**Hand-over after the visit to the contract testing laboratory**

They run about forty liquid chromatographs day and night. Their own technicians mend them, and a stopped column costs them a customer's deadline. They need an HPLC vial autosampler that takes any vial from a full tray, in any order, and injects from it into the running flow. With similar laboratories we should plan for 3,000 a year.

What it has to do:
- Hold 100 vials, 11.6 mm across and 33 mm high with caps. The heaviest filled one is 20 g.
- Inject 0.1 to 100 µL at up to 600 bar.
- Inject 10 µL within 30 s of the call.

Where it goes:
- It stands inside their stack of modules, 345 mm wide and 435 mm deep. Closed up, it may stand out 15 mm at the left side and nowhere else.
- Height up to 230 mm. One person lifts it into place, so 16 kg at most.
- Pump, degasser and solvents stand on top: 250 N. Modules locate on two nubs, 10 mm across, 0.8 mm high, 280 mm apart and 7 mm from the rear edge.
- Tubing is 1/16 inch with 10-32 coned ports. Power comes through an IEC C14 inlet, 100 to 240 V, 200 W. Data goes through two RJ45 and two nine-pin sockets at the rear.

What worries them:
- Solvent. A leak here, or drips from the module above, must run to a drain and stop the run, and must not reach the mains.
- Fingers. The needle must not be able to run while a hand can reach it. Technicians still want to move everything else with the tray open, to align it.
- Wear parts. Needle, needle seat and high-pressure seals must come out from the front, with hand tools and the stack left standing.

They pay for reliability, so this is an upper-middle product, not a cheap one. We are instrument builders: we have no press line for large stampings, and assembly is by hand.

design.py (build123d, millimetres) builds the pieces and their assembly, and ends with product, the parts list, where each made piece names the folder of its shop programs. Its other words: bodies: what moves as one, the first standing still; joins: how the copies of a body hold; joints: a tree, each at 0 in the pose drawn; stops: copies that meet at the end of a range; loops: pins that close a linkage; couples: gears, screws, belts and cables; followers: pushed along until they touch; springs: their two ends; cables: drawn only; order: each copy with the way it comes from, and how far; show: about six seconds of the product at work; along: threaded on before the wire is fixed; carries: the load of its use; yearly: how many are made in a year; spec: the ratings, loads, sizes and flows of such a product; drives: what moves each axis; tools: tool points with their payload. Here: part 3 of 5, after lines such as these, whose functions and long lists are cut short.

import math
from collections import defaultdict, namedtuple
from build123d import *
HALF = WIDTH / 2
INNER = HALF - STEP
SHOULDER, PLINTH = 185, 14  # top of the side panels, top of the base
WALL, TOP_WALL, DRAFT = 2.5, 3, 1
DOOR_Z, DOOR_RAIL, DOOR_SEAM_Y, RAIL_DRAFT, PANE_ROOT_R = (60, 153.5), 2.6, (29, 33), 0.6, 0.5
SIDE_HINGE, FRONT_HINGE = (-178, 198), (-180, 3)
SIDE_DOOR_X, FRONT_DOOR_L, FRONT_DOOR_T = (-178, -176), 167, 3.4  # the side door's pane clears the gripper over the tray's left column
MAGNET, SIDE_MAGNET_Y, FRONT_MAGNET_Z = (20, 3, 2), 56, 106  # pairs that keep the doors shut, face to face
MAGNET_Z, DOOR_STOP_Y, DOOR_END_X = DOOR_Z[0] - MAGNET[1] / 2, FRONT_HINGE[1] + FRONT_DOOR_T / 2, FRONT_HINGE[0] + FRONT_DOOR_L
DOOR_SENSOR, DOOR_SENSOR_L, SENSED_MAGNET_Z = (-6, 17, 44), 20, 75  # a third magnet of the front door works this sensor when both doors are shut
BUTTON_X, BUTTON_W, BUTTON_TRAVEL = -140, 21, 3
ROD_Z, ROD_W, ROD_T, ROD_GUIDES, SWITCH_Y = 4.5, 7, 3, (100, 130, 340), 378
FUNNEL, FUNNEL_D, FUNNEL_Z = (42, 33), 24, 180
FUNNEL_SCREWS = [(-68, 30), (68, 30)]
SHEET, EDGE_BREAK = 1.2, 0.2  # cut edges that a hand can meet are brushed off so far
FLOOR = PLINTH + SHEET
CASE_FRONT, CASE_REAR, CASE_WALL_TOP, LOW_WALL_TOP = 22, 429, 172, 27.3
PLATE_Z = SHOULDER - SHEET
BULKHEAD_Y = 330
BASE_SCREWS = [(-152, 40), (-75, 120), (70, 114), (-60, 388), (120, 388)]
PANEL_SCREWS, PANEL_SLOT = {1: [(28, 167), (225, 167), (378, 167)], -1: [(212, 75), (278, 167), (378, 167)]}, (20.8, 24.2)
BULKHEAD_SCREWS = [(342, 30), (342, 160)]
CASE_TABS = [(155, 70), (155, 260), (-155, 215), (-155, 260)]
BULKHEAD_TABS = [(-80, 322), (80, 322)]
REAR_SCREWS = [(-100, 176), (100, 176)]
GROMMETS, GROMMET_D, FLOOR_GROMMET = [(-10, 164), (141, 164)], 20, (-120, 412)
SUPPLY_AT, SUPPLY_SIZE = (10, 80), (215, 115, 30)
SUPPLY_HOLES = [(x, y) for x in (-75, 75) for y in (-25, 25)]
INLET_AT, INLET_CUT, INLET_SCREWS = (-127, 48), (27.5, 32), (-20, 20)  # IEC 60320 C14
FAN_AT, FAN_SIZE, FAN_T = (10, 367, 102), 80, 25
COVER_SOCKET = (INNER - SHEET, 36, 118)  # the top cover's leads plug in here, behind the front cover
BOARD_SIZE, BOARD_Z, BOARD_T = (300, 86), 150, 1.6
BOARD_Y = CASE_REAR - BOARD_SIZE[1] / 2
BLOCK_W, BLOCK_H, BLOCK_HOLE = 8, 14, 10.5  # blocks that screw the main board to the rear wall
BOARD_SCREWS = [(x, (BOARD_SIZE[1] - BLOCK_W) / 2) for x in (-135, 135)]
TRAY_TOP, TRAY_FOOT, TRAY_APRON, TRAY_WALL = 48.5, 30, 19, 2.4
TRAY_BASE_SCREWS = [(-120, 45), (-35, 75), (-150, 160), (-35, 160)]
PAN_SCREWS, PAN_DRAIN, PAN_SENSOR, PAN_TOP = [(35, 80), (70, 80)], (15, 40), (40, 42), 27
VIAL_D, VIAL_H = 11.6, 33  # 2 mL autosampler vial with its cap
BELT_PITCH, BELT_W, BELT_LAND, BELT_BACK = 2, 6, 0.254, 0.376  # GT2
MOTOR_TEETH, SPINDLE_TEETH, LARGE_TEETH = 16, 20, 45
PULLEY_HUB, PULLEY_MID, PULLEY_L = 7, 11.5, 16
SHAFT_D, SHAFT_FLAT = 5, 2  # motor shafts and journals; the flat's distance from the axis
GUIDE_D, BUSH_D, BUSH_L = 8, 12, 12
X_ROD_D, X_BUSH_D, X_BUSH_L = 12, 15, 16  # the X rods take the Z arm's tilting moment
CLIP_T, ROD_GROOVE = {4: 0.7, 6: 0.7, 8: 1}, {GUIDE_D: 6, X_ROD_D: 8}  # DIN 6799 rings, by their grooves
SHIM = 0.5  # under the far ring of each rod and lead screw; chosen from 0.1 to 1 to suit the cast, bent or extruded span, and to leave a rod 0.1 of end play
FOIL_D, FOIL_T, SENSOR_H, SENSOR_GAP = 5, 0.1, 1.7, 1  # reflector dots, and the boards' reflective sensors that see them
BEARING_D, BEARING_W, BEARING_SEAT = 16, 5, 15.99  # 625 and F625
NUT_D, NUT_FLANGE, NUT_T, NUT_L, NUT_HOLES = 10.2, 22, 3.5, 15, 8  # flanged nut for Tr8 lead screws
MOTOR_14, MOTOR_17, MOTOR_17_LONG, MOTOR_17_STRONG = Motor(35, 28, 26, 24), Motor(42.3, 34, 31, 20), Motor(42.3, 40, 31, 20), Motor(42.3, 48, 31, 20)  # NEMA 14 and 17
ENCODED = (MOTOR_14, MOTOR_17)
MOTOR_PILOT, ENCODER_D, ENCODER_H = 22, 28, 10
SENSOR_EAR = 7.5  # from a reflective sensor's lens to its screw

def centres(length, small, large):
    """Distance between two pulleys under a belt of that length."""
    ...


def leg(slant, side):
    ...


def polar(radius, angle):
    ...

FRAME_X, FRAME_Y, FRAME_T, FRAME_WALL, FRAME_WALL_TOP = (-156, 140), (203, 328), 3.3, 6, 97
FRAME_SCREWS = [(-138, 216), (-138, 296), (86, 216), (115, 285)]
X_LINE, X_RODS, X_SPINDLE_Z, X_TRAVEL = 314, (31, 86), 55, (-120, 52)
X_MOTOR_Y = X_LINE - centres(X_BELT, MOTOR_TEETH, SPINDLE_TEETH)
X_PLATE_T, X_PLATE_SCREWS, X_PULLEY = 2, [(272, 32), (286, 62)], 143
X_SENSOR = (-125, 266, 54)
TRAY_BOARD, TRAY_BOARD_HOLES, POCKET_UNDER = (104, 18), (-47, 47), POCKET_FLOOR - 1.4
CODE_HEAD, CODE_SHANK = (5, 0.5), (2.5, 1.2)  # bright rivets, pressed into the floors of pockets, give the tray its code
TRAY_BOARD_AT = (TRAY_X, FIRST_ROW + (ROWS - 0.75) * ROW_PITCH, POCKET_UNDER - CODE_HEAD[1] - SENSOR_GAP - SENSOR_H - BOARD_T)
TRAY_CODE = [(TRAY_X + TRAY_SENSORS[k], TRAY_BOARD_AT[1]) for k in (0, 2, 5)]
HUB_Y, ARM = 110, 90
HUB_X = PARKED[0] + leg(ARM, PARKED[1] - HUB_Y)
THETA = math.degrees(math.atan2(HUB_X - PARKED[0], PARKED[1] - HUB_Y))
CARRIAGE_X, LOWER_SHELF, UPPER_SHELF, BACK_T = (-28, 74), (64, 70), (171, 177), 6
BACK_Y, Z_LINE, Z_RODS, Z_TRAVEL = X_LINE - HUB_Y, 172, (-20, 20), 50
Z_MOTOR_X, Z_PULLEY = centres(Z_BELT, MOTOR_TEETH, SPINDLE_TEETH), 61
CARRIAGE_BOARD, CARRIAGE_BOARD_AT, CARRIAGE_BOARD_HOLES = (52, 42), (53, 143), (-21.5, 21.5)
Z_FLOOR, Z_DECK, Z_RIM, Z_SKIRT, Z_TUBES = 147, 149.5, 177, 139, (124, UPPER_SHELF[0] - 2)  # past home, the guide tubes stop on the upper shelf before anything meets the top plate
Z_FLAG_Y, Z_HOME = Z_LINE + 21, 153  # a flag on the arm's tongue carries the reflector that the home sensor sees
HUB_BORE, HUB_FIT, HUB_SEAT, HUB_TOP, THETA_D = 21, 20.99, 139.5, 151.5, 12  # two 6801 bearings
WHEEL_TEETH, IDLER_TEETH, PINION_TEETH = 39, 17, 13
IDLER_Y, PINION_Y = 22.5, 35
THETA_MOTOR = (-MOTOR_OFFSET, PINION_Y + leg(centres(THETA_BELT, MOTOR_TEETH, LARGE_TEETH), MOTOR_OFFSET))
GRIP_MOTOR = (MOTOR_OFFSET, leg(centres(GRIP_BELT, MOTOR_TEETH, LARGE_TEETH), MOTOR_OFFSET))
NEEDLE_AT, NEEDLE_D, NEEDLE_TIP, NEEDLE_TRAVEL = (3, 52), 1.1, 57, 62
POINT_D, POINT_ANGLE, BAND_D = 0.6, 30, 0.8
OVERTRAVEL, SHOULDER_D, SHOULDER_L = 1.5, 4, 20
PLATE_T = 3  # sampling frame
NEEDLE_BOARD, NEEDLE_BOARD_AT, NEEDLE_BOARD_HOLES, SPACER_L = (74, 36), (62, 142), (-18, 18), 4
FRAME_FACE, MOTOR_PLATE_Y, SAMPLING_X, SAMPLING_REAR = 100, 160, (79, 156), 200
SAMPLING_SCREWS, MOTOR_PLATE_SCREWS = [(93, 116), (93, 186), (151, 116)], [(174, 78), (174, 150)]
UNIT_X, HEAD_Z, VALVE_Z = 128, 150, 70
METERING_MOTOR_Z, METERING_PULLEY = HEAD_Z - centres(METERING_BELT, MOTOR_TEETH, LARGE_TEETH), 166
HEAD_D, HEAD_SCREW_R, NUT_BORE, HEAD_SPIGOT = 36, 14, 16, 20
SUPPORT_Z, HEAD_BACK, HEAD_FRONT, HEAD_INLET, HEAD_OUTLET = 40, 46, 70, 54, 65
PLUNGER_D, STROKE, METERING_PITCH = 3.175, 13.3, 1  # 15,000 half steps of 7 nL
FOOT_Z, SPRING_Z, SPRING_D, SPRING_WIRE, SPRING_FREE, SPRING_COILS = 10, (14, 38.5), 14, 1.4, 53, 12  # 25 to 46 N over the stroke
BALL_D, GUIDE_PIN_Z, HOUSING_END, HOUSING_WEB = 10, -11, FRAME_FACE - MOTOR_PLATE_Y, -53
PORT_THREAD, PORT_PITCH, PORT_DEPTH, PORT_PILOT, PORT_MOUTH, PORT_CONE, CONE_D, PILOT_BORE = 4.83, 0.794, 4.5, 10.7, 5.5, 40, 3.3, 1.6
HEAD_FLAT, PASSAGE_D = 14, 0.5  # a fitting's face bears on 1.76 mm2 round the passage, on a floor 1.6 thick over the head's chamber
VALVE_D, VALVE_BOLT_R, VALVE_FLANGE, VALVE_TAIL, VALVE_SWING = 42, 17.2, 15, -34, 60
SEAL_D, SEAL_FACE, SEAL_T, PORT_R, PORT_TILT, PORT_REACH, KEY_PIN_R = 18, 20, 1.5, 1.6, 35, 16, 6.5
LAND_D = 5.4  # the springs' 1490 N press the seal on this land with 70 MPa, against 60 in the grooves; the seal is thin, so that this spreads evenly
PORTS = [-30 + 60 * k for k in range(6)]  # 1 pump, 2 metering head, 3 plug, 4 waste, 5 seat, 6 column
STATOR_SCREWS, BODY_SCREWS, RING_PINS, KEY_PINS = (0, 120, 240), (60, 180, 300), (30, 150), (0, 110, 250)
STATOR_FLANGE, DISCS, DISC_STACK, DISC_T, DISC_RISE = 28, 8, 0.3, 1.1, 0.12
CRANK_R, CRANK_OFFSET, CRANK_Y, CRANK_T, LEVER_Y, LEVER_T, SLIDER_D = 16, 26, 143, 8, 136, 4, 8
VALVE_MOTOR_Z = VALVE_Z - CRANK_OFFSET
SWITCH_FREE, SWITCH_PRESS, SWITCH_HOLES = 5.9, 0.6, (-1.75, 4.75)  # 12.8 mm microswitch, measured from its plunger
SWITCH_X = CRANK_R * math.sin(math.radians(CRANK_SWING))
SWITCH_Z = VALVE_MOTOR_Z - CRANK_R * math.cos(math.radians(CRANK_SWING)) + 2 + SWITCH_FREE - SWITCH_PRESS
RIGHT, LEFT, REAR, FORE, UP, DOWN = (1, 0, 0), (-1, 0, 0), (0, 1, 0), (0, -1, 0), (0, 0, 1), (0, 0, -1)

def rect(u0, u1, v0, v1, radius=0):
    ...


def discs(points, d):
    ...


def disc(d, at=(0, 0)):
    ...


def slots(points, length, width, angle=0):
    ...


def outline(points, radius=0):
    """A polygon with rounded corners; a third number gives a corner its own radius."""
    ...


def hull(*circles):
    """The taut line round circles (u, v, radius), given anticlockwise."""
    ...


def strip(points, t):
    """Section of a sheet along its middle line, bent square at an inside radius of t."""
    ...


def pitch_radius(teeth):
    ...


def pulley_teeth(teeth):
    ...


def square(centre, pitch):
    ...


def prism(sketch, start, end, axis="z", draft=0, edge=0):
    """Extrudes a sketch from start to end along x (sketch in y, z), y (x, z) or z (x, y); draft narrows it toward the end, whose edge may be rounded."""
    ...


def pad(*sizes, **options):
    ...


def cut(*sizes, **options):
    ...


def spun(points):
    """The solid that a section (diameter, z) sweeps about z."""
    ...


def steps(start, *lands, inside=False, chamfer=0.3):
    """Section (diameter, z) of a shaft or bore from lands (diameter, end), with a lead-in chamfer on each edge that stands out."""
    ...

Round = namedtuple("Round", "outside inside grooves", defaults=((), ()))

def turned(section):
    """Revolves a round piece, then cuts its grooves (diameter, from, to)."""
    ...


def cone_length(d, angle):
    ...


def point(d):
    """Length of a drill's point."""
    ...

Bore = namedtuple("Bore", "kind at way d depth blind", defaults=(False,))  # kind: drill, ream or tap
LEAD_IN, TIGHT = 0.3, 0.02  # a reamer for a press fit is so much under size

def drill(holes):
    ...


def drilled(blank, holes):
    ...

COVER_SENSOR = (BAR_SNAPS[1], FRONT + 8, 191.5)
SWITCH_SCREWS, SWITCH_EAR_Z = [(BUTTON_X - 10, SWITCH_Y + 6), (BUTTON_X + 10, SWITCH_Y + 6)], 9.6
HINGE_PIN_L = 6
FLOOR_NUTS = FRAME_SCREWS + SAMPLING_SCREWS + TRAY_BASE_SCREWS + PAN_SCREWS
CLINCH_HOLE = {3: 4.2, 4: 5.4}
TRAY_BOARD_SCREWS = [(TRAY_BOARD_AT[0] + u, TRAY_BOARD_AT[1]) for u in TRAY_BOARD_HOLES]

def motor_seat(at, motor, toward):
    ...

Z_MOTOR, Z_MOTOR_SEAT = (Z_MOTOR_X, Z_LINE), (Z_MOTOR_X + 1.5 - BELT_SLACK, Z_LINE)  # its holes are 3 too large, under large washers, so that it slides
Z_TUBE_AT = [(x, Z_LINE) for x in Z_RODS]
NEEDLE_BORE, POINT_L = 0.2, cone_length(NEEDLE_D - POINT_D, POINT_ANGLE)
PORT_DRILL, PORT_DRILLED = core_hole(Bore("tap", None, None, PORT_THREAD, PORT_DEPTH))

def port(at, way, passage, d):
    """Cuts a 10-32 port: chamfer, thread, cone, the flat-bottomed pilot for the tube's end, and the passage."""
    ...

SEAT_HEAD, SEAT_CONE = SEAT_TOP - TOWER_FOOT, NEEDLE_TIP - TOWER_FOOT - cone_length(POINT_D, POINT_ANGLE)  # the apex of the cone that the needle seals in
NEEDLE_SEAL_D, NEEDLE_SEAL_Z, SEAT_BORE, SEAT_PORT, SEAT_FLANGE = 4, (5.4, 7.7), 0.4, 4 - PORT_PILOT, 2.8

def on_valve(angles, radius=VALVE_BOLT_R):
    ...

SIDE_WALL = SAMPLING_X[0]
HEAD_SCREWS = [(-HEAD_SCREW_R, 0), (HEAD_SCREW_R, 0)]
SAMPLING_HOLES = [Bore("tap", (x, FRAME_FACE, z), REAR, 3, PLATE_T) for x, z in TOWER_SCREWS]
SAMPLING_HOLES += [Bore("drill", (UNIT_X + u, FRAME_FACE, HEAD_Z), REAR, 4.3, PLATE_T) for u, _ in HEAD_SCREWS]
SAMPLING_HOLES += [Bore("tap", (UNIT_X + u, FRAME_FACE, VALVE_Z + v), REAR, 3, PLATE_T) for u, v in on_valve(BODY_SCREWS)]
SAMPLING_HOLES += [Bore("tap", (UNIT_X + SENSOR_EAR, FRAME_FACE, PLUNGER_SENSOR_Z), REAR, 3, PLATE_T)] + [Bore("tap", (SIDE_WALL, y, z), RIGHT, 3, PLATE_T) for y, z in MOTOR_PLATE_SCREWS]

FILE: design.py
def bent_sampling_frame():
    t, face, right = PLATE_T, FRAME_FACE + PLATE_T / 2, SAMPLING_X[1]
    with BuildPart() as frame:
        pad(strip([(right, face), (SIDE_WALL + t / 2, face), (SIDE_WALL + t / 2, SAMPLING_REAR)], t), FLOOR + 2 * t + 1, 178)
        pad(strip([(face, FLOOR + 10), (face, FLOOR + t / 2), (SAMPLING_REAR, FLOOR + t / 2)], t), SIDE_WALL + 2 * t + 1, right, "x")
        seats = disc(HEAD_SPIGOT + 0.2, (UNIT_X, HEAD_Z)) + disc(28.2, (UNIT_X, VALVE_Z))
        cut(seats + rect(141, 165, 169, 185, 2), FRAME_FACE, FRAME_FACE + t, "y")  # the notch passes cables
        cut(discs(SAMPLING_SCREWS, 4.5), FLOOR, FLOOR + t)
    return frame.part


def make_sampling_frame():
    return drilled(bent_sampling_frame(), SAMPLING_HOLES)


SWITCH_SCREW_AT = [(UNIT_X + side * (SWITCH_X + u), SWITCH_Z) for side in (-1, 1) for u in SWITCH_HOLES]
MOTOR_PLATE_HOLES = [Bore("drill", (SIDE_WALL + PLATE_T, y, z), RIGHT, 3.4, PLATE_T) for y, z in MOTOR_PLATE_SCREWS]
MOTOR_PLATE_HOLES += [Bore("tap", (x, MOTOR_PLATE_Y, z), REAR, 2, PLATE_T) for x, z in SWITCH_SCREW_AT]


def bent_motor_plate():
    t, face, side = PLATE_T, MOTOR_PLATE_Y + PLATE_T / 2, SIDE_WALL + 1.5 * PLATE_T
    with BuildPart() as plate:
        pad(strip([(SAMPLING_X[1], face), (side, face), (side, face + 20)], t), FLOOR + t + 3, HEAD_Z + 20)
        seats = motor_seat((UNIT_X, METERING_MOTOR_Z), MOTOR_17_LONG, 90) + disc(12, (UNIT_X, HEAD_Z)) + discs([(UNIT_X + u, HEAD_Z) for u, _ in HEAD_SCREWS], 4.5)
        seats += disc(MOTOR_PILOT + 0.2, (UNIT_X, VALVE_MOTOR_Z)) + discs(square((UNIT_X, VALVE_MOTOR_Z), MOTOR_17_STRONG.pitch), 3.4)
        cut(seats, MOTOR_PLATE_Y, MOTOR_PLATE_Y + t, "y")
    return plate.part


def make_motor_plate():
    return drilled(bent_motor_plate(), MOTOR_PLATE_HOLES)


# Metering drive
def through_head(low, high):
    return [Bore("drill", (*at, high), DOWN, 4.5, high - low) for at in HEAD_SCREWS]


SEAL_Z, SEAL_BORE, CHAMBER_D, CHAMBER_END = (HEAD_BACK + 1.5, HEAD_BACK + 5), 6.5, 3.4, 66.5
HEAD_BODY = Round(steps(HEAD_BACK, (HEAD_D, HEAD_FRONT), chamfer=1), steps(HEAD_BACK, (12, SEAL_Z[0]), (SEAL_BORE, SEAL_Z[1]), (CHAMBER_D, CHAMBER_END), inside=True)[:-2] + [(CHAMBER_D, CHAMBER_END), (0, CHAMBER_END + point(CHAMBER_D))])
HEAD_PORTS, HEAD_PASSAGE = [((0, -HEAD_FLAT, HEAD_INLET), REAR), ((0, HEAD_FLAT, HEAD_OUTLET), FORE)], (HEAD_FLAT - 1.5, PASSAGE_D)  # its depth from the flat, and its diameter
HEAD_BODY_HOLES = through_head(HEAD_BACK, HEAD_FRONT)
GUIDE_RING_Z = SEAL_Z[0] - 3  # the ceramic ring backs the seal's heel, with a gap of 0.02 to the plunger
SUPPORT_FACE = HEAD_BACK - 0.3  # only the spigot bears on the head, and shuts the seal's room; the flange stands clear
SUPPORT = Round(steps(SPRING_Z[1], (NUT_BORE - 0.05, SUPPORT_Z), (HEAD_D, SUPPORT_FACE), (11.95, SEAL_Z[0])), steps(SPRING_Z[1], (3.4, GUIDE_RING_Z), (8.04, SEAL_Z[0]), inside=True))
SUPPORT_HOLES = through_head(SUPPORT_Z, SUPPORT_FACE)
SPRING_HOUSING = Round(steps(-5, (HEAD_SPIGOT - 0.05, 0), (HEAD_D, SUPPORT_Z)), steps(-5, (NUT_BORE, SUPPORT_Z), inside=True))
SPRING_HOUSING_HOLES = through_head(0, SUPPORT_Z)
DRIVE_HOUSING = Round(steps(HOUSING_END, (HEAD_D, -PLATE_T)), steps(HOUSING_END, (BEARING_SEAT, HOUSING_END + BEARING_W), (12, HOUSING_WEB - 1.2), inside=True)[:-2]
                      + [(12, HOUSING_WEB - 1.2), (7, HOUSING_WEB - 1.2), (7, HOUSING_WEB), (NUT_BORE, HOUSING_WEB)] + steps(HOUSING_WEB, (NUT_BORE, -5.3), (HEAD_SPIGOT, -PLATE_T), inside=True)[2:])
DRIVE_HOUSING_HOLES = [Bore("tap", (*at, z), way, 4, 10, True) for at in HEAD_SCREWS for z, way in ((-PLATE_T, DOWN), (HOUSING_END, UP))]
GUIDE_SLOT = (GUIDE_PIN_Z + 0.4, GUIDE_PIN_Z - STROKE - 0.4, 4.1)  # ends and width
BALL_Z, NUT_Z, NUT_THREAD = FOOT_Z - BALL_D / 2, (-28, 7), -16
METERING_NUT = Round(steps(NUT_Z[0], (NUT_BORE - 0.06, NUT_Z[1])), steps(NUT_Z[0], (8, NUT_THREAD), (8.5, BALL_Z - leg(BALL_D / 2, 4.25)), (BALL_D - 0.03, NUT_Z[1]), inside=True, chamfer=0))
METERING_NUT_HOLES = [Bore("ream", (0, NUT_BORE / 2, GUIDE_PIN_Z), FORE, 4 - TIGHT, 4.5)]
THRUST_T, SPINDLE_END, SPINDLE_THREAD = 4, -80, (-42.5, -14.5)
METERING_SPINDLE = Round(steps(SPINDLE_END, (SHAFT_D, HOUSING_WEB + THRUST_T), (12, -45), (8, SPINDLE_THREAD[1])), (), [(6.6, -45, SPINDLE_THREAD[0])])
SPINDLE_FLAT = (SPINDLE_END, FRAME_FACE - METERING_PULLEY)


def round_piece(section, holes=()):
    with BuildPart() as piece:
        turned(section)
        drill(holes)
    return piece.part


def make_head_body():
    with BuildPart() as head:
        turned(HEAD_BODY)
        cut(disc(HEAD_D + 2) - rect(-HEAD_D, HEAD_D, -HEAD_FLAT, HEAD_FLAT), HEAD_BACK, HEAD_FRONT)
        drill(HEAD_BODY_HOLES)
        for mouth, way in HEAD_PORTS:
            port(mouth, way, *HEAD_PASSAGE)
    return head.part


def make_seal_support():
    return round_piece(SUPPORT, SUPPORT_HOLES)


def make_spring_housing():
    return round_piece(SPRING_HOUSING, SPRING_HOUSING_HOLES)


def make_drive_housing():
    near, far, width = GUIDE_SLOT
    with BuildPart() as housing:
        turned(DRIVE_HOUSING)
        cut(slots([(0, (near + far) / 2)], near - far + width, width, 90), HEAD_D / 2, 0, "y")  # keeps the nut from turning
        drill(DRIVE_HOUSING_HOLES)
    return housing.part


def make_metering_nut():
    return round_piece(METERING_NUT, METERING_NUT_HOLES)


def make_metering_spindle():
    with BuildPart() as spindle:
        turned(METERING_SPINDLE)
        cut(rect(SHAFT_FLAT, SHAFT_D, -SHAFT_D, SHAFT_D), *SPINDLE_FLAT)
    return spindle.part


def make_plunger_spring():
    return ring(SPRING_D - 2 * SPRING_WIRE, SPRING_D, SPRING_Z[1] - SPRING_Z[0])


# Injection valve
def pin_holes(z, way, depth, blind, d=2 - TIGHT, kind="ream"):
    return [Bore(kind, (*at, z), way, d, depth, blind) for at in on_valve(RING_PINS)]


DISC_H, LEVER_BACK = DISC_T + DISC_RISE, FRAME_FACE - LEVER_Y - LEVER_T
SHAFT_HEAD, SHAFT_END, SHAFT_FLATS = (DISC_STACK + DISCS * DISC_H, SEAL_FACE - SEAL_T), LEVER_BACK + 0.4, 8  # the shaft ends inside the lever, so the screw clamps it
VALVE_THRUST_T, RING_Z, ISOLATION_BORE, ISOLATION_L = 5.5, (VALVE_FLANGE, SEAL_FACE + 1), 23, 3
SHIM_SEAT = DISC_STACK - VALVE_THRUST_T - SHIM
VALVE_BODY = Round(steps(VALVE_TAIL, (28, 0), (VALVE_D, VALVE_FLANGE)),
                   steps(VALVE_TAIL, (14, VALVE_TAIL + 10), (12, SHIM_SEAT), (18.1, SHIM_SEAT + 2), (20.5, VALVE_FLANGE - ISOLATION_L), (ISOLATION_BORE, VALVE_FLANGE), inside=True))
VALVE_BODY_HOLES = [Bore("tap", (*at, VALVE_FLANGE), DOWN, 4, 9, True) for at in on_valve(STATOR_SCREWS)] + pin_holes(VALVE_FLANGE, DOWN, 4, True)
VALVE_BODY_HOLES += [Bore("drill", (*at, VALVE_FLANGE), DOWN, 3.4, VALVE_FLANGE) for at in on_valve(BODY_SCREWS)]
BODY_COUNTERBORE = (6, 3.5)
KEY_PIN_DEPTH = 6.2 - SEAL_T
VALVE_SHAFT = Round(steps(SHAFT_END, (9.97, SHAFT_HEAD[0]), (SEAL_D, SHAFT_HEAD[1])))
VALVE_SHAFT_HOLES = [Bore("ream", (*at, SHAFT_HEAD[1]), DOWN, 2 - TIGHT, KEY_PIN_DEPTH, True) for at in on_valve(KEY_PINS, KEY_PIN_R)] + [Bore("tap", (0, 0, SHAFT_END), UP, 4, 9, True)]
ROTOR_SEAL = Round(steps(SHAFT_HEAD[1], (SEAL_D, SEAL_FACE)))
ROTOR_SEAL_HOLES = [Bore("drill", (*at, SEAL_FACE), DOWN, 2, SEAL_T) for at in on_valve(KEY_PINS, KEY_PIN_R)]
GROOVE_DEPTH = 0.3  # a vee of 90 degrees
STATOR_RING = Round(steps(RING_Z[0], (VALVE_D, RING_Z[1])), steps(RING_Z[0], (SEAL_D + 1, RING_Z[1]), inside=True))
STATOR_RING_HOLES = [Bore("drill", (*at, RING_Z[1]), DOWN, 4.5, RING_Z[1] - RING_Z[0]) for at in on_valve(STATOR_SCREWS)] + pin_holes(RING_Z[1], DOWN, RING_Z[1] - RING_Z[0], False, 2.1, "drill")
MOUTH_R, MOUTH_Z = PORT_R + polar(PORT_REACH, PORT_TILT)[1], SEAL_FACE + polar(PORT_REACH, PORT_TILT)[0]
STATOR = Round([(LAND_D, SEAL_FACE), (LAND_D + 3.6, RING_Z[1])] + steps(RING_Z[1], (VALVE_D, STATOR_FLANGE)) + [(27, STATOR_FLANGE)] + [(2 * r, MOUTH_Z + (MOUTH_R - r) * math.tan(math.radians(PORT_TILT))) for r in (13.5, 7)])
STATOR_PORTS = [((*polar(MOUTH_R, a), MOUTH_Z), (*polar(-polar(1, PORT_TILT)[1], a), -polar(1, PORT_TILT)[0])) for a in PORTS]
STATOR_HOLES = [Bore("drill", (*at, STATOR_FLANGE), DOWN, 4.5, STATOR_FLANGE - RING_Z[1]) for at in on_valve(STATOR_SCREWS)] + pin_holes(RING_Z[1], UP, 4.6, True, 2.1, "drill")


def make_valve_body():
    with BuildPart() as body:
        turned(VALVE_BODY)
        drill(VALVE_BODY_HOLES)
        cut(discs(on_valve(BODY_SCREWS), BODY_COUNTERBORE[0]), VALVE_FLANGE, VALVE_FLANGE - BODY_COUNTERBORE[1])
    return body.part


def make_valve_shaft():
    with BuildPart() as shaft:
        turned(VALVE_SHAFT)
        cut(disc(14) - rect(-SHAFT_FLATS / 2, SHAFT_FLATS / 2, -8, 8), SHAFT_END, LEVER_BACK + LEVER_T)
        drill(VALVE_SHAFT_HOLES)
    return shaft.part


ROTOR_GROOVES = [(a + VALVE_SWING / 2, b + VALVE_SWING / 2) for a, b in zip(PORTS[::2], PORTS[1::2])]


def make_rotor_seal():
    with BuildPart() as seal:
        turned(ROTOR_SEAL)
        drill(ROTOR_SEAL_HOLES)
        vee = lambda *sides: Face(Wire.make_polygon([(PORT_R, 0, SEAL_FACE - GROOVE_DEPTH), *[(PORT_R + side * 2 * GROOVE_DEPTH, 0, SEAL_FACE + GROOVE_DEPTH) for side in sides]]))
        for a, b in ROTOR_GROOVES:
            add(Rot(0, 0, a) * Solid.revolve(vee(1, -1), b - a, Axis.Z), mode=Mode.SUBTRACT)
            for end, way in ((a, DOWN), (b, UP)):
                add(Rot(0, 0, end) * Solid.revolve(vee(1, 0), 180, Axis((PORT_R, 0, 0), way)), mode=Mode.SUBTRACT)
    return seal.part


def make_stator_ring():
    return round_piece(STATOR_RING, STATOR_RING_HOLES)


def make_stator():
    with BuildPart() as stator:
        turned(STATOR)
        drill(STATOR_HOLES)
        for mouth, way in STATOR_PORTS:
            port(mouth, way, PORT_REACH + 0.3, PASSAGE_D)
    return stator.part


def make_valve_lever():
    far = CRANK_OFFSET + CRANK_R + 0.5
    with BuildPart() as lever:
        pad(hull((0, 0, 9.5), (0, -far, 8)), 0, LEVER_T)
        cut(disc(10.15) & rect(-SHAFT_FLATS / 2 - 0.05, SHAFT_FLATS / 2 + 0.05, -8, 8), 0, LEVER_T)
        cut(slots([(0, 6 - far)], 12 + SLIDER_D + 0.2, SLIDER_D + 0.2, 90), 0, LEVER_T)
    return lever.part


CRANK_HOLES = [Bore("ream", (x, 0, CRANK_T), DOWN, d, CRANK_T) for x, d in ((0, SHAFT_D), (-CRANK_R, 4 - TIGHT))] + [Bore("tap", (8, 0, CRANK_T / 2), LEFT, 3, 6.2)]


def crank_blank():
    with BuildPart() as crank:
        pad(hull((0, 0, 8), (-CRANK_R, 0, 5)), 0, CRANK_T)
    return crank.part


def make_valve_crank():
    return drilled(crank_blank(), CRANK_HOLES)


SLIDER_L = CRANK_Y - LEVER_Y - 0.1  # it rolls on the crank pin, kept between lever and crank by its collar
SLIDER = Round(steps(0, (SLIDER_D + 3, SLIDER_L - LEVER_T - 0.2), (SLIDER_D, SLIDER_L)), steps(0, (4.03, SLIDER_L), inside=True))


def make_valve_slider():
    return round_piece(SLIDER)


# Bought parts
def ring(bore, outside, height):
    with BuildPart() as part:
        pad(disc(outside) - disc(bore), 0, height)
    return part.part


def make_screw(d, length, head="pan"):
    """ISO 7045 pan head, ISO 4762 socket head, tapping screw or ISO 10642 countersunk head."""
    across, high = {"pan": {2: (4, 1.6), 2.5: (5, 2.1), 3: (5.6, 2.4), 4: (8, 3.1)}, "socket": {2.5: (4.5, 2.5), 3: (5.5, 3), 4: (7, 4)}, "tapping": {2.2: (4.2, 1.8), 2.9: (5.5, 2.4)}, "sunk": {3: (6.7, 0)}}[head][d]
    tip = [(0.2 * d, -length), (d, 0.8 * d - length)] if head == "tapping" else [(0.76 * d, -length), (d, 0.12 * d - length)]
    top = {"socket": [(d, 0), (across, 0), (across, 0.9 * high), (0.9 * across, high)], "sunk": [(d, (d - across) / 2), (across, 0)]}.get(head, [(d, 0), (across, 0), (across, 0.5 * high), (0.85 * across, 0.85 * high), (0.6 * across, high)])
    with BuildPart() as screw:
        add(spun([(0, -length), *tip, *top, (0, high)]))
        with BuildSketch(Plane.XY.offset(high)):
            if head in ("socket", "sunk"):
                RegularPolygon({2.5: 2, 3: 2.5 if head == "socket" else 2, 4: 3}[d] / 2, 6, major_radius=False)
            else:
                Rectangle(0.55 * across, 0.13 * across)
                Rectangle(0.13 * across, 0.55 * across)
        extrude(amount=-0.5 * d, mode=Mode.SUBTRACT)
    return screw.part


def make_set_screw():
    with BuildPart() as screw:
        add(spun([(0, -4), (2.3, -4), (3, -3.64), (3, 0), (0, 0)]))
        with BuildSketch():
            RegularPolygon(0.75, 6, major_radius=False)
        extrude(amount=-1.5, mode=Mode.SUBTRACT)
    return screw.part


def make_dowel(d, length):
    return round_piece(Round(steps(0, (d, length), chamfer=0.1 * d)))


def make_clinch_nut(d):
    across, high = {3: (6.3, 1.5), 4: (7.9, 2)}[d]
    return round_piece(Round(steps(-0.9, (CLINCH_HOLE[d], 0), (across, high), chamfer=0), [(d, -0.9), (d, high)]))


def make_stud():
    return round_piece(Round([(4, 0), (4, 11.5), (3.1, 12)]))


def make_nut():
    with BuildPart() as nut:
        with BuildSketch():
            RegularPolygon(3.5, 6, major_radius=False)
            Circle(2, mode=Mode.SUBTRACT)
        extrude(amount=3.2)
        add(spun([(0, 0), (7, 0), (8.5, 0.6), (8.5, 2.6), (7, 3.2), (0, 3.2)]), mode=Mode.INTERSECT)
    return nut.part


def make_ring_terminal():
    with BuildPart() as terminal:
        pad(disc(8) + rect(-9, 0, -2, 2) - disc(4.3), 0, 0.8)
        pad(disc(4.4, (0, 2.2)), -7, -17, "x")
    return terminal.part


def make_clip(groove, outside):
    """Retaining ring, open toward +x."""
    with BuildPart() as clip:
        pad(disc(outside) - disc(groove) - rect(0, outside, -0.425 * groove, 0.425 * groove), 0, CLIP_T[groove])
    return clip.part


def make_shoulder_screw():
    """ISO 7379; z = 0 is the end of the shoulder."""
    with BuildPart() as screw:
        turned(Round(steps(-7, (3, 0), (SHOULDER_D - 0.02, SHOULDER_L), (7, SHOULDER_L + 3), chamfer=0.2)))
        with BuildSketch(Plane.XY.offset(SHOULDER_L + 3)):
            RegularPolygon(1, 6, major_radius=False)
        extrude(amount=-1.8, mode=Mode.SUBTRACT)
    return screw.part


def make_circlip():
    """DIN 471 12 x 1 as it sits in its groove, with its lugs toward +x."""
    groove, back, lug, wide, gap, eye = 11.5, 1.8, 3.3, 3.4, 3.3, 1.7
    eyes = [(leg(groove / 2 + lug - eye, (gap + wide) / 2), side * (gap + wide) / 2) for side in (-1, 1)]
    with BuildPart() as clip:
        pad(disc(groove + 1.6 * back, (-0.2 * back, 0)), 0, 1)
        pad(disc(groove + 2 * lug) & rect(0.3 * groove, groove, -gap / 2 - wide, gap / 2 + wide), 0, 1)
        cut(disc(groove) + rect(0, groove, -gap / 2, gap / 2) + discs(eyes, eye), 0, 1)
    return clip.part


def make_outer_ring(bore, outside, flange=0):
    """A ball bearing's outer ring with its shields; a flange lies below z = 0."""
    low = -1 if flange else 0
    rim = [(flange, low), (flange, 0), (outside, 0)] if flange else [(outside - 0.6, 0), (outside, 0.3)]
    with BuildPart() as part:
        add(spun([(bore, low + 0.3), (outside - 3, low + 0.3), (outside - 3, low), *rim, (outside, low + 4.7), (outside - 0.6, low + 5), (outside - 3, low + 5), (outside - 3, low + 4.7), (bore, low + 4.7)]))
    return part.part


def make_inner_ring(bore, outside, low=0):
    return round_piece(Round([(outside, low), (outside, low + 5)], [(bore, low), (bore, low + 5)]))


def make_guide_rod(span, d=GUIDE_D):
    """Ground shaft with a groove just outside each of the two faces that carry it, and room for the shim."""
    groove, far = ROD_GROOVE[d], span + SHIM
    width = CLIP_T[groove] + 0.05
    return round_piece(Round(steps(-2.5, (d, far + 2.5), chamfer=0.5), (), [(groove, -width, 0), (groove, far, far + width)]))


def make_lead_screw(span, drive):
    """Lead screw between two flanged bearings, span apart; the journal below z = 0 carries the pulley. The far shoulder stands clear: the two rings locate it."""
    far = span + 1 + SHIM
    with BuildPart() as screw:
        turned(Round(steps(-drive, (SHAFT_D, BEARING_W - 1), (8, span + 1 - BEARING_W - SHIM), (SHAFT_D, far + 2.2)), (), [(4, -1.75, -1), (4, far, far + 0.75)]))
        cut(rect(SHAFT_FLAT, SHAFT_D, -SHAFT_D, SHAFT_D), -drive, -3)
    return screw.part


def make_lead_nut(hole=3.4):
    with BuildPart() as nut:
        pad(disc(NUT_D), NUT_T - NUT_L, 0)
        pad(disc(NUT_FLANGE), 0, NUT_T)
        cut(disc(8.06) + discs([(-NUT_HOLES, 0), (NUT_HOLES, 0)], hole), -NUT_L, NUT_T)
    return nut.part


def make_motor(motor):
    """Hybrid stepper; its socket is at -y."""
    half, length = motor.side / 2, motor.length
    section = lambda corner: outline([(u * a, v * b) for u, v in ((1, 1), (-1, 1), (-1, -1), (1, -1)) for a, b in ((half, half - corner), (half - corner, half))[::u * v]])
    with BuildPart() as case:
        pad(section(5.5), -length, 0)
        pad(section(3.5), -8, 0)
        pad(section(3.5), -length, 9 - length)
        pad(disc(MOTOR_PILOT), 0, 2)
        pad(rect(-6, 6, -half - 3.5, -half), 2 - length, 7.5 - length)
        cut(rect(-5, 5, -half - 3.5, -half - 1), 3 - length, 6.5 - length)
        cut(disc(SHAFT_D + 0.1), -length, 2)
        cut(discs(square((0, 0), motor.pitch), 3), 0, -4.5)
    return case.part


def make_motor_shaft(motor, encoder=False):
    with BuildPart() as shaft:
        turned(Round(steps(-motor.length - (ENCODER_H - 2) * encoder, (SHAFT_D, motor.shaft))))
        cut(rect(SHAFT_FLAT, SHAFT_D, -SHAFT_D, SHAFT_D), 3, motor.shaft)
    return shaft.part


def make_encoder():
    with BuildPart() as encoder:
        pad(disc(ENCODER_D) + rect(-8, 8, -16.5, 0, 1), 0, -ENCODER_H, edge=0.8)
        cut(disc(SHAFT_D + 0.1), 0, 1.5 - ENCODER_H)
        cut(rect(-6, 6, -7, -3), -16.5, -14, "y")
    return encoder.part


def pulley_hub(teeth):
    return 13 if teeth == MOTOR_TEETH else 16


def make_pulley(teeth):
    with BuildPart() as pulley:
        pad(disc(pulley_hub(teeth)), 0, PULLEY_HUB)
        for z in (PULLEY_HUB, PULLEY_L - 1):
            pad(disc(round(2 * pitch_radius(teeth) + 3)), z, z + 1)
        pad(pulley_teeth(teeth), PULLEY_HUB + 1, PULLEY_L - 1)
        cut(disc(SHAFT_D), 0, PULLEY_L)
        cut(disc(3, (0, PULLEY_HUB / 2)), 0, 9, "x")
    return pulley.part


def make_belt(length, small, large, width=BELT_W):
    """Round the small pulley at the origin and the large one on +x; its teeth are drawn along the two runs."""
    span, r1, r2 = centres(length, small, large), pitch_radius(small), pitch_radius(large)
    lean, run = math.degrees(math.asin((r2 - r1) / span)), leg(span, r2 - r1)
    with BuildPart() as belt:
        with BuildSketch(Plane.XY.offset(-width / 2)):
            add(hull((0, 0, r1 + BELT_BACK), (span, 0, r2 + BELT_BACK)))
            add(hull((0, 0, r1 - BELT_LAND), (span, 0, r2 - BELT_LAND)), mode=Mode.SUBTRACT)
            for side in (-1, 1):
                with Locations(*[Rot(0, 0, side * lean) * Pos(s, side * (r1 - BELT_LAND - 0.1)) for s in range(5, int(run) - 5, BELT_PITCH)]):
                    add(disc(1.2) & rect(-1, 1, -side, side * 0.2))
        extrude(amount=width)
    return belt.part


def make_sensor():
    with BuildPart() as sensor:
        pad(rect(-3.5, 3.5, -4, 4, 0.6), 0, 5)
        pad(rect(0, SENSOR_EAR + 3.5, -3.5, 3.5, 2), 0, 2)
        cut(disc(3.2, (SENSOR_EAR, 0)), 0, 2)
        cut(discs([(0, -1.6), (0, 1.6)], 2.4), 5, 4.5)
    return sensor.part


def make_microswitch():
    with BuildPart() as case:
        pad(rect(-4.9, 7.9, -5, 1.5, 0.4), 0, 5.8)
        cut(discs([(u, 0) for u in SWITCH_HOLES], 2.1), 0, 5.8)
        cut(disc(1.7, (0, 2.9)), -5, -2.5, "y")
        for u in (-3.6, 1.5, 6.6):
            pad(rect(u - 0.25, u + 0.25, 1.5, 5), 2.3, 3.5)
    return case.part


def make_microswitch_plunger():
    with BuildPart() as plunger:
        pad(disc(1.6, (0, 2.9)), -3.4, -SWITCH_FREE, "y", edge=0.3)
    return plunger.part


def make_mains_switch():
    with BuildPart() as switch:
        pad(rect(-6.5, 6.5, 0, 26), WALL, 12.5)
        pad(rect(-13.5, 13.5, 2.5, 9.5, 2), SWITCH_EAR_Z, SWITCH_EAR_Z + 1.5)
        cut(discs([(x - BUTTON_X, y - SWITCH_Y) for x, y in SWITCH_SCREWS], 3.2), SWITCH_EAR_Z, 12)
        cut(rect(-1.5, 1.5, ROD_Z - 0.05, ROD_Z + ROD_T + 0.05), 0, 12, "y")
        for u in (-4.5, -1.5, 1.5, 4.5):
            pad(rect(u - 0.25, u + 0.25, 26, 31), 6, 9)
    return switch.part


def make_mains_switch_stem():
    with BuildPart() as stem:
        pad(rect(-1.42, 1.42, ROD_Z, ROD_Z + ROD_T), -9, 8, "y")
    return stem.part


def make_board_block():
    with BuildPart() as block:
        pad(rect(-BLOCK_W / 2, BLOCK_W / 2, -BLOCK_W / 2, BLOCK_W / 2), 0, -BLOCK_H)
        cut(disc(3), 0, -6)
        cut(disc(3, (0, -BLOCK_HOLE)), -BLOCK_W / 2, BLOCK_W / 2, "y")
    return block.part


def make_power_supply():
    length, width, high = SUPPLY_SIZE
    with BuildPart() as supply:
        pad(rect(-length / 2, length / 2, -width / 2, width / 2), 0, high)
        cut(rect(length / 2 - 17, length / 2, -width / 2 + 1.5, width / 2), 8, high)
        pad(rect(length / 2 - 15, length / 2 - 2, -43, 43), 8, 20)
        pad(discs([(length / 2 - 8.5, 9.5 * k) for k in range(-4, 5)], 6.5), 20, 22)  # screw terminals
        cut(slots([(x, y) for x in range(-85, 80, 32) for y in range(-42, 43, 12)], 26, 5), high, high - 1)
        cut(discs(SUPPLY_HOLES, 4), 0, 5)
    return supply.part


def make_mains_inlet():
    with BuildPart() as inlet:
        pad(hull((-20, 0, 5), (-13.5, -16, 2), (13.5, -16, 2), (20, 0, 5), (13.5, 16, 2), (-13.5, 16, 2)), 0, 3)
        pad(rect(-13.5, 13.5, -15.8, 15.8, 2.3), 0, -24)
        cut(outline([(-12.3, -3.3), (12.3, -3.3), (12.3, 8.3), (7.3, 13.3), (-7.3, 13.3), (-12.3, 8.3)]), 3, -13.5)
        cut(rect(-12, 12, -14.2, -6.2) - rect(-11.5, 11.5, -13.7, -6.7), 3, 1.5)  # fuse drawer
        for x, y in ((-7, 3), (7, 3), (0, 7)):
            pad(rect(x - 1, x + 1, y - 2, y + 2), -13.5, 1.5)
            pad(rect(x - 0.4, x + 0.4, y - 2.4, y + 2.4), -24, -32)
        with Locations(*[(x, 0, 3) for x in INLET_SCREWS]):
            CounterSinkHole(1.7, 3.35, counter_sink_angle=90)
    return inlet.part


def make_fan_frame():
    with BuildPart() as frame:
        pad(rect(-FAN_SIZE / 2, FAN_SIZE / 2, -FAN_SIZE / 2, FAN_SIZE / 2, 4) - disc(76.4) - discs(square((0, 0), 71.5), 4.3), 0, FAN_T)
        pad(disc(35) + rect(-39, 39, -2, 2) + rect(-2, 2, -39, 39), 0, 3)
        pad(disc(8), 3, 18)
    return frame.part


def make_fan_impeller():
    with BuildPart() as impeller:
        pad(disc(35), 3.5, FAN_T - 1)
        with PolarLocations(0, 7):
            add(prism(outline([(-7, 6), (-5.5, 6), (7, 22), (5.5, 22)]), 15, 36.5, "x"))
        cut(disc(8.1), 3.5, 18.2)
    return impeller.part


def make_grommet():
    """The panel lies under z = 0."""
    with BuildPart() as grommet:
        for z in (0, -3.5):
            pad(disc(25), z, z + 2)
        fillet(grommet.edges().filter_by(GeomType.CIRCLE), 0.8)
        pad(disc(GROMMET_D), 0, -1.5)
        cut(disc(15), -3.5, 2)
    return grommet.part


def make_cable_clip(wide=7.6, high=6.6):
    """The cable runs along y, through a window so wide and high."""
    half = wide / 2
    with BuildPart() as clip:
        pad(rect(-half - 2.2, half + 2.2, -6, 6, 1), 0, 1.2)
        pad(rect(-half - 1.2, half + 1.2, 0, high + 2.4, 1.5) - rect(-half, half, 1.2, high + 1.2, 0.5) - rect(half - 0.8, half + 2, 1.2, 2), -3, 3, "y")
    return clip.part


def make_cover_socket():
    """Stands on z = 0, open toward -y."""
    with BuildPart() as socket:
        pad(rect(-8, 8, 0, 16, 1), 0, 8)
        cut(rect(-6.6, 6.6, 1.4, 6.6) + rect(2, 4, 6, 7.3), 0, 7, "y")
    return socket.part


def make_cover_plug():
    with BuildPart() as plug:
        pad(rect(-6.5, 6.5, 1.5, 6.5) + rect(2.1, 3.9, 6, 7.2), 7, 0, "y")
        pad(rect(-7.5, 7.5, 1, 7.5, 1), 0, -6, "y")
    return plug.part


def make_foil():
    with BuildPart() as foil:
        pad(disc(FOIL_D), 0, FOIL_T)
    return foil.part


def make_code_rivet():
    return round_piece(Round(steps(-CODE_SHANK[1], (CODE_SHANK[0], 0), CODE_HEAD, chamfer=0.15)))

def make_needle_seal():
    """A lead-in of 90 degrees stands clear of the needle above the band that it seals on."""
    low, high = NEEDLE_SEAL_Z
    throat, band = [SEAT_CONE + cone_length(d, POINT_ANGLE) for d in (SEAT_BORE, BAND_D)]
    return round_piece(Round([(NEEDLE_SEAL_D - 0.02, low), (NEEDLE_SEAL_D - 0.02, high)], [(SEAT_BORE, low), (SEAT_BORE, throat), (BAND_D, band), (BAND_D + 2 * (high - band), high)]))


def make_magnet():
    """Magnetised along z."""
    with BuildPart() as magnet:
        pad(rect(-MAGNET[0] / 2, MAGNET[0] / 2, -MAGNET[1] / 2, MAGNET[1] / 2), 0, MAGNET[2])
    return magnet.part


def make_cup_seal(rod, bore, length):
    """Open toward +z; its lips are drawn as they stand free, and are squeezed by 15 percent of the section."""
    gland = bore - rod
    lip = [(0.02, 0), (0.02, 0.5), (-0.09, 0.85), (0.04, 1), (0.26, 1), (0.3, 0.45)]
    with BuildPart() as seal:
        add(spun([(bore - u * gland, v * length) for u, v in lip] + [(rod + u * gland, v * length) for u, v in lip[::-1]]))
    return seal.part


FITTING_DEPTH = PORT_DEPTH - 0.5


def make_fitting(plug=False):
    """Hollow screw that presses the PEEK face of a steel sleeve on the pilot's floor; z = 0 is the port's mouth."""
    with BuildPart() as fitting:
        add(spun([(0, -PORT_PILOT), (1.58, -PORT_PILOT), (1.58, -PORT_DRILLED), (3, 1 - PORT_DRILLED), (3, -FITTING_DEPTH), (0, -FITTING_DEPTH)]))
        pad(disc(PORT_THREAD), -FITTING_DEPTH, 1.5)
        with BuildSketch(Plane.XY.offset(1.5)):
            RegularPolygon(6.35 / 2, 6, major_radius=False)
        extrude(amount=4)
        if not plug:
            cut(disc(0.5), -PORT_PILOT, 6)
    return fitting.part


def make_union():
    with BuildPart() as union:
        with BuildSketch():
            RegularPolygon(6.35 / 2, 6, major_radius=False)
        extrude(amount=13)
        cut(disc(8) - disc(PORT_THREAD), 4, 5)
        cut(disc(8) - disc(PORT_THREAD), 9, 10)
        cut(disc(NEEDLE_D), 0, 5)
        cut(disc(NEEDLE_BORE + 0.1), 0, 13)
    return union.part


def make_plunger():
    return round_piece(Round([(15, FOOT_Z), (15.6, FOOT_Z + 0.3), (15.6, SPRING_Z[0]), (8, SPRING_Z[0]), (8, SPRING_Z[0] + 6), (PLUNGER_D, SPRING_Z[0] + 6), (PLUNGER_D, CHAMBER_END - 0.6), (PLUNGER_D - 0.6, CHAMBER_END - 0.3)]))


def make_ball():
    with BuildPart() as ball:
        Sphere(BALL_D / 2)
    return ball.part


def make_disc_spring():
    with BuildPart() as spring:
        add(spun([(20, 0), (20, DISC_T), (10.2, DISC_T + DISC_RISE), (10.2, DISC_RISE)]))
    return spring.part


def make_thrust_race(bore, outside, height):
    """Shaft washer and ball cage of a thrust bearing, over its housing washer."""
    return round_piece(Round(steps(height / 4 + 0.03, (outside - 0.4, height * 0.75), (outside, height), chamfer=0), [(bore, height / 4 + 0.03), (bore, height)]))


def make_lamp():
    with BuildPart() as lamp:
        pad(disc(3), 0, 5.2, edge=1.4)
        pad(disc(3.8), 0, 1)
        pad(discs([(-1.25, 0), (1.25, 0)], 0.5), -4, 0)
    return lamp.part


def make_vial():
    outside = [(VIAL_D - 1, 0), (VIAL_D, 0.5), (VIAL_D, 23), (8, 25), (8, 26.5), (11, 26.5), (11, VIAL_H)]
    return round_piece(Round(outside, [(VIAL_D - 1.8, 1), (VIAL_D - 1.8, 22.5), (6, 24.5), (6, VIAL_H - 2), (NEEDLE_D + 0.2, VIAL_H - 2), (NEEDLE_D + 0.2, VIAL_H)]))


# Places of the standard parts, and the body that each moves with
PLACES, BODIES = defaultdict(list), defaultdict(list)


def at(origin, way=UP, side=None):
    return Location(Plane(origin, x_dir=side, z_dir=way))


def fit(piece, body, *places):
    """Notes copies of a piece on a body, and gives their names."""
    names = [f"{piece}-{len(PLACES[piece]) + k + 1}" for k in range(len(places))]
    PLACES[piece] += places
    BODIES[body] += names
    return names


def along(name, axis="z"):
    piece, _, number = name.rpartition("-")
    plane = Plane(PLACES[piece][int(number) - 1])
    return [round(v, 6) for v in (plane.z_dir if axis == "z" else plane.x_dir)]


def meshed(angle, teeth, other, toward):
    """Angle of a wheel of other teeth that lies in the direction toward from one at angle."""
    return toward + 180 + 180 / other - (angle - toward) * teeth / other


Drive = namedtuple("Drive", "case shaft unit screws")
Pulley = namedtuple("Pulley", "wheel screw middle")
Journal = namedtuple("Journal", "outer inner shims clip")
Guide = namedtuple("Guide", "rods shims clips")


def motor(name, size, place, body, rotor, plate, screw, turn=0, plug=0):
    case, shaft = fit(f"{name} motor", body, place), fit(f"{name} motor shaft", rotor, place * Rot(0, 0, turn))
    encoder = fit(f"{name} encoder", body, place * Location((0, 0, -size.length), (0, 0, plug))) if size in ENCODED else []
    return Drive(case[0], shaft[0], case + shaft + encoder, fit(screw, body, *[place * Pos(u, v, plate) for u, v in square((0, 0), size.pitch)]))


def pulley(teeth, body, place):
    screw = fit("Set screw M3x4", body, place * at((SHAFT_FLAT + 4, 0, PULLEY_HUB / 2), RIGHT))
    return Pulley(fit(f"Pulley {teeth}T", body, place)[0], screw[0], (place * Pos(0, 0, PULLEY_MID)).position)


def belt(name, body, small, large_middle):
    return fit(name, body, at(small.middle, along(small.wheel), large_middle - small.middle))[0]


def journals(body, spindle, place, span):
    """A flanged bearing and a retaining ring at each end of a lead screw, and a shim at the far one."""
    ends = ((place, 0), (place * at((0, 0, span), DOWN, RIGHT), SHIM))
    return [Journal(*fit("Bearing F625 outer ring", body, end), *fit("Bearing F625 inner ring", spindle, end), fit("Shim 5", spindle, *[end * Pos(0, 0, -1 - shim)] * bool(shim)),
                    *fit("E-clip 4", spindle, end * Location((0, 0, -1 - shim - CLIP_T[4]), (0, 0, 180)))) for end, shim in ends]


def guide(name, body, places, span, d=GUIDE_D):
    groove = ROD_GROOVE[d]
    return Guide(fit(name, body, *places), fit(f"Shim {d}", body, *[place * Pos(0, 0, span) for place in places]),
                 fit(f"E-clip {groove}", body, *[place * Location((0, 0, z), (0, 0, 180)) for place in places for z in (-CLIP_T[groove], span + SHIM)]))


def lead_nut(name, body, place, screw):
    return fit(name, body, place)[0], fit(screw, body, *[place * Pos(u, 0, NUT_T) for u in (-NUT_HOLES, NUT_HOLES)])


def sensor(body, place, screw="Screw M3x6"):
    return fit("Reflective sensor", body, place)[0], fit(screw, body, place * Pos(SENSOR_EAR, 0, 2))


def spaced(body, place, holes):
    return fit("Board spacer", body, *[place * Pos(u, 0, -SPACER_L) for u in holes]), fit("Screw M3x10", body, *[place * Pos(u, 0, BOARD_T) for u in holes])


# Cabinet
floor_nuts = fit("Press nut M4", "frame", *[at((x, y, PLINTH), DOWN) for x, y in FLOOR_NUTS])
tab_nuts = fit("Press nut M3", "frame", *[at((x, y, PLATE_Z - SHEET), DOWN) for x, y in CASE_TABS])
rear_nuts = fit("Press nut M3", "frame", *[at((x, CASE_REAR, z), FORE) for x, z in REAR_SCREWS + [(INLET_AT[0] + u, INLET_AT[1]) for u in INLET_SCREWS]])
bulkhead_nuts = fit("Press nut M3", "frame", *[at((x, y, PLATE_Z - SHEET), DOWN) for x, y in BULKHEAD_TABS],
                    *[at((side * (INNER - 2 * SHEET), y, z), (-side, 0, 0)) for side in (-1, 1) for y, z in BULKHEAD_SCREWS])
bulkhead_screws = fit("Screw M3x5", "frame", *[at((side * INNER, y, z), (side, 0, 0)) for side in (-1, 1) for y, z in BULKHEAD_SCREWS])
floor_grommet, *bulkhead_grommets = fit("Grommet", "frame", at((*FLOOR_GROMMET, FLOOR)), *[at((x, BULKHEAD_Y, z), FORE) for x, z in GROMMETS])
base_screws = fit("Tapping screw 2.9x9.5", "frame", *[at((x, y, FLOOR)) for x, y in BASE_SCREWS])
switch_screws = fit("Tapping screw 2.9x8", "frame", *[at((x, y, SWITCH_EAR_Z + 1.5)) for x, y in SWITCH_SCREWS])
panel_screws = {side: fit("Tapping screw 2.9x8", "frame", *[at((side * (INNER - SHEET), y, z), (-side, 0, 0)) for y, z in PANEL_SCREWS[side]]) for side in (-1, 1)}
plate_screws = fit("Screw M3x5", "frame", *[at((x, y, SHOULDER)) for x, y in CASE_TABS + BULKHEAD_TABS])
rear_screws = fit("Screw M3x6", "frame", *[at((x, CASE_REAR + 2 * SHEET, z), REAR) for x, z in REAR_SCREWS])
board_blocks = fit("Board block", "frame", *[at((x, BOARD_Y + y, BOARD_Z), UP, RIGHT) for x, y in BOARD_SCREWS])
board_screws = fit("Screw M3x6", "frame", *[at((x, BOARD_Y + y, BOARD_Z + BOARD_T)) for x, y in BOARD_SCREWS])
block_screws = fit("Screw M3x6", "frame", *[at((x, CASE_REAR + SHEET, BOARD_Z - BLOCK_HOLE), REAR) for x, _ in BOARD_SCREWS])
supply_screws = fit("Screw M4x5", "frame", *[at((SUPPLY_AT[0] + u, CASE_REAR + SHEET, SUPPLY_AT[1] + v), REAR) for u, v in SUPPLY_HOLES])
inlet_screws = fit("Countersunk screw M3x8", "frame", *[at((INLET_AT[0] + u, CASE_REAR + SHEET + 3, INLET_AT[1]), REAR) for u in INLET_SCREWS])
frame_screws = fit("Screw M4x8", "frame", *[at((x, y, FLOOR + FRAME_T)) for x, y in FRAME_SCREWS])
sampling_screws = fit("Screw M4x8", "frame", *[at((x, y, FLOOR + PLATE_T)) for x, y in SAMPLING_SCREWS])
tray_base_screws = fit("Screw M4x8", "frame", *[at((x, y, FLOOR + TRAY_WALL)) for x, y in TRAY_BASE_SCREWS])
pan_screws = fit("Screw M4x8", "frame", *[at((x, y, FLOOR + 2)) for x, y in PAN_SCREWS])
funnel_screws = fit("Tapping screw 2.9x9.5", "frame", *[at((x, y, FUNNEL_Z), DOWN) for x, y in FUNNEL_SCREWS])
cover_sensor, cover_sensor_screw = sensor("frame", at(COVER_SENSOR, DOWN, RIGHT), "Tapping screw 2.2x6.5")
side_pins, front_pins = [fit("Dowel 2x6", "side door", at((*hinge, DOOR_Z[0] + HINGE_PIN_L), DOWN), at((*hinge, DOOR_Z[1] - HINGE_PIN_L))) for hinge in (SIDE_HINGE, FRONT_HINGE)]
panel_magnet, window_magnet = fit("Door magnet", "frame", at((-HALF, SIDE_MAGNET_Y, MAGNET_Z), RIGHT, REAR), at((DOOR_END_X - MAGNET[1] / 2, DOOR_STOP_Y + 0.1, FRONT_MAGNET_Z), REAR, UP))
side_magnet = fit("Door magnet", "side door", at((-HALF - 0.3, SIDE_MAGNET_Y, MAGNET_Z + 0.04), LEFT, REAR))
front_magnets = fit("Door magnet", "front door", *[at((FRONT_HINGE[0] - FRONT_DOOR_T / 2 + 0.1, FRONT_HINGE[1] + FRONT_DOOR_L - MAGNET[1] / 2, z), RIGHT, UP) for z in (FRONT_MAGNET_Z, SENSED_MAGNET_Z)])
code_rivets = fit("Code rivet", "frame", *[at((x, y, POCKET_UNDER), DOWN) for x, y in TRAY_CODE])
COVER_SOCKET_AT = at(COVER_SOCKET, LEFT, UP)

# Clips that hold the ends of the moving cable loops
CARRIAGE, TRUNK_D = Location((HUB_X, HUB_Y, 0)), 5
LOOP_START, LOOP_END, ARM_CLIP_AT = (-36, BULKHEAD_Y, GROMMETS[0][1]), (55, BACK_Y + BACK_T / 2, 106), (GRIP_MOTOR[0] + MOTOR_14.side / 2, 124, 132.8)
bulkhead_clip, carriage_clip = fit("Wide cable clip", "frame", at(LOOP_START, FORE, UP)), fit("Wide cable clip", "carriage", CARRIAGE * at(LOOP_END, REAR, UP))
arm_clip = fit("Cable clip", "z arm", CARRIAGE * at(ARM_CLIP_AT, RIGHT, UP))

# X axis
X_SPAN, X_SPINDLE_AT = FRAME_X[1] - FRAME_X[0], at((FRAME_X[1], X_LINE, X_SPINDLE_Z), LEFT, UP)
X_MOTOR_AT = at((FRAME_X[1], X_MOTOR_Y, X_SPINDLE_Z), RIGHT, FORE)
x_guide = guide("X rod", "frame", [at((FRAME_X[0], X_LINE, z), RIGHT, REAR) for z in X_RODS], X_SPAN, X_ROD_D)
x_journals = journals("frame", "x spindle", X_SPINDLE_AT * Rot(0, 0, 90), X_SPAN)
x_motor = motor("Size 17", MOTOR_17, X_MOTOR_AT, "frame", "x rotor", X_PLATE_T, "Screw M3x6")
x_small, x_large = pulley(MOTOR_TEETH, "x rotor", X_MOTOR_AT * Pos(0, 0, X_PULLEY - FRAME_X[1])), pulley(SPINDLE_TEETH, "x spindle", at((X_PULLEY, X_LINE, X_SPINDLE_Z), RIGHT, UP))
x_belt = belt("X belt", "frame", x_small, x_large.middle)
x_plate_screws = fit("Screw M4x8", "frame", *[at((FRAME_X[1] + X_PLATE_T, y, z), RIGHT) for y, z in X_PLATE_SCREWS])
x_bushes = fit("X bush", "carriage", *[CARRIAGE * at((x, BACK_Y, z), way) for x, way in ((CARRIAGE_X[0] + X_BUSH_L, LEFT), (CARRIAGE_X[1] - X_BUSH_L, RIGHT)) for z in X_RODS])
x_nut, x_nut_screws = lead_nut("X nut", "carriage", CARRIAGE * at((CARRIAGE_X[1], BACK_Y, X_SPINDLE_Z), RIGHT, REAR), "Screw M3x8")
x_sensor, x_sensor_screw = sensor("frame", at(X_SENSOR, UP, RIGHT))
tray_board_screws = fit("Screw M3x6", "frame", *[at((x, y, TRAY_BOARD_AT[2] + BOARD_T)) for x, y in TRAY_BOARD_SCREWS])

# Z axis
Z_SPAN, Z_SPINDLE_AT, Z_MOTOR_AT = UPPER_SHELF[1] - LOWER_SHELF[0], CARRIAGE * at((0, Z_LINE, LOWER_SHELF[0]), UP, FORE), CARRIAGE * at((*Z_MOTOR, LOWER_SHELF[1]), DOWN, FORE)
z_guide = guide("Z rod", "carriage", [CARRIAGE * at((x, Z_LINE, LOWER_SHELF[0]), UP, FORE) for x in Z_RODS], Z_SPAN)
z_journals = journals("carriage", "z spindle", Z_SPINDLE_AT, Z_SPAN)
z_motor = motor("Size 17", MOTOR_17, Z_MOTOR_AT, "carriage", "z rotor", LOWER_SHELF[1] - LOWER_SHELF[0] + 0.8, "Screw M3x10")
z_washers = fit("Motor washer", "carriage", *[Z_MOTOR_AT * Pos(u, v, LOWER_SHELF[1] - LOWER_SHELF[0]) for u, v in square((0, 0), MOTOR_17.pitch)])
z_small, z_large = pulley(MOTOR_TEETH, "z rotor", Z_MOTOR_AT * Pos(0, 0, LOWER_SHELF[1] - Z_PULLEY)), pulley(SPINDLE_TEETH, "z spindle", CARRIAGE * at((0, Z_LINE, Z_PULLEY), DOWN, FORE))
z_belt = belt("Z belt", "carriage", z_small, z_large.middle)
z_bushes = fit("Guide bush", "z arm", *[CARRIAGE * at((x, y, z), way) for z, way in ((Z_TUBES[0] + BUSH_L, DOWN), (Z_TUBES[1] - BUSH_L, UP)) for x, y in Z_TUBE_AT])
z_nut, z_nut_screws = lead_nut("Z nut", "z arm", CARRIAGE * at((0, Z_LINE, Z_DECK), UP, REAR), "Screw M3x8")
z_sensor, z_sensor_screw = sensor("carriage", CARRIAGE * at((0, BACK_Y - BACK_T / 2, Z_HOME), FORE, RIGHT))
z_foil = fit("Reflector", "z arm", CARRIAGE * Pos(0, Z_FLAG_Y, Z_DECK) * Rot(DRAFT, 0, 0) * at((0, 0, Z_HOME - Z_DECK), REAR))
CARRIAGE_BOARD_PLACE = CARRIAGE * at((CARRIAGE_BOARD_AT[0], BACK_Y - BACK_T / 2 - SPACER_L, CARRIAGE_BOARD_AT[1]), FORE, UP)
carriage_spacers, carriage_board_screws = spaced("carriage", CARRIAGE_BOARD_PLACE, CARRIAGE_BOARD_HOLES)

# Theta and grip drives
HUB = CARRIAGE * Rot(0, 0, THETA)
IDLER_ANGLE = meshed(THETA, WHEEL_TEETH, IDLER_TEETH, 90)
CLUSTER_AT = CARRIAGE * Location((0, PINION_Y, HUB_TOP), (0, 0, meshed(IDLER_ANGLE, IDLER_TEETH, PINION_TEETH, 90)))
THETA_MOTOR_AT, GRIP_MOTOR_AT = CARRIAGE * at((*THETA_MOTOR, Z_FLOOR), UP, LEFT), CARRIAGE * at((*GRIP_MOTOR, Z_FLOOR), UP, REAR)
hub_outer, hub_inner = [fit(f"Bearing 6801 {part} ring", body, *[CARRIAGE * Pos(0, 0, z) for z in (HUB_SEAT, HUB_TOP - 5)]) for part, body in (("outer", "z arm"), ("inner", "gripper"))]
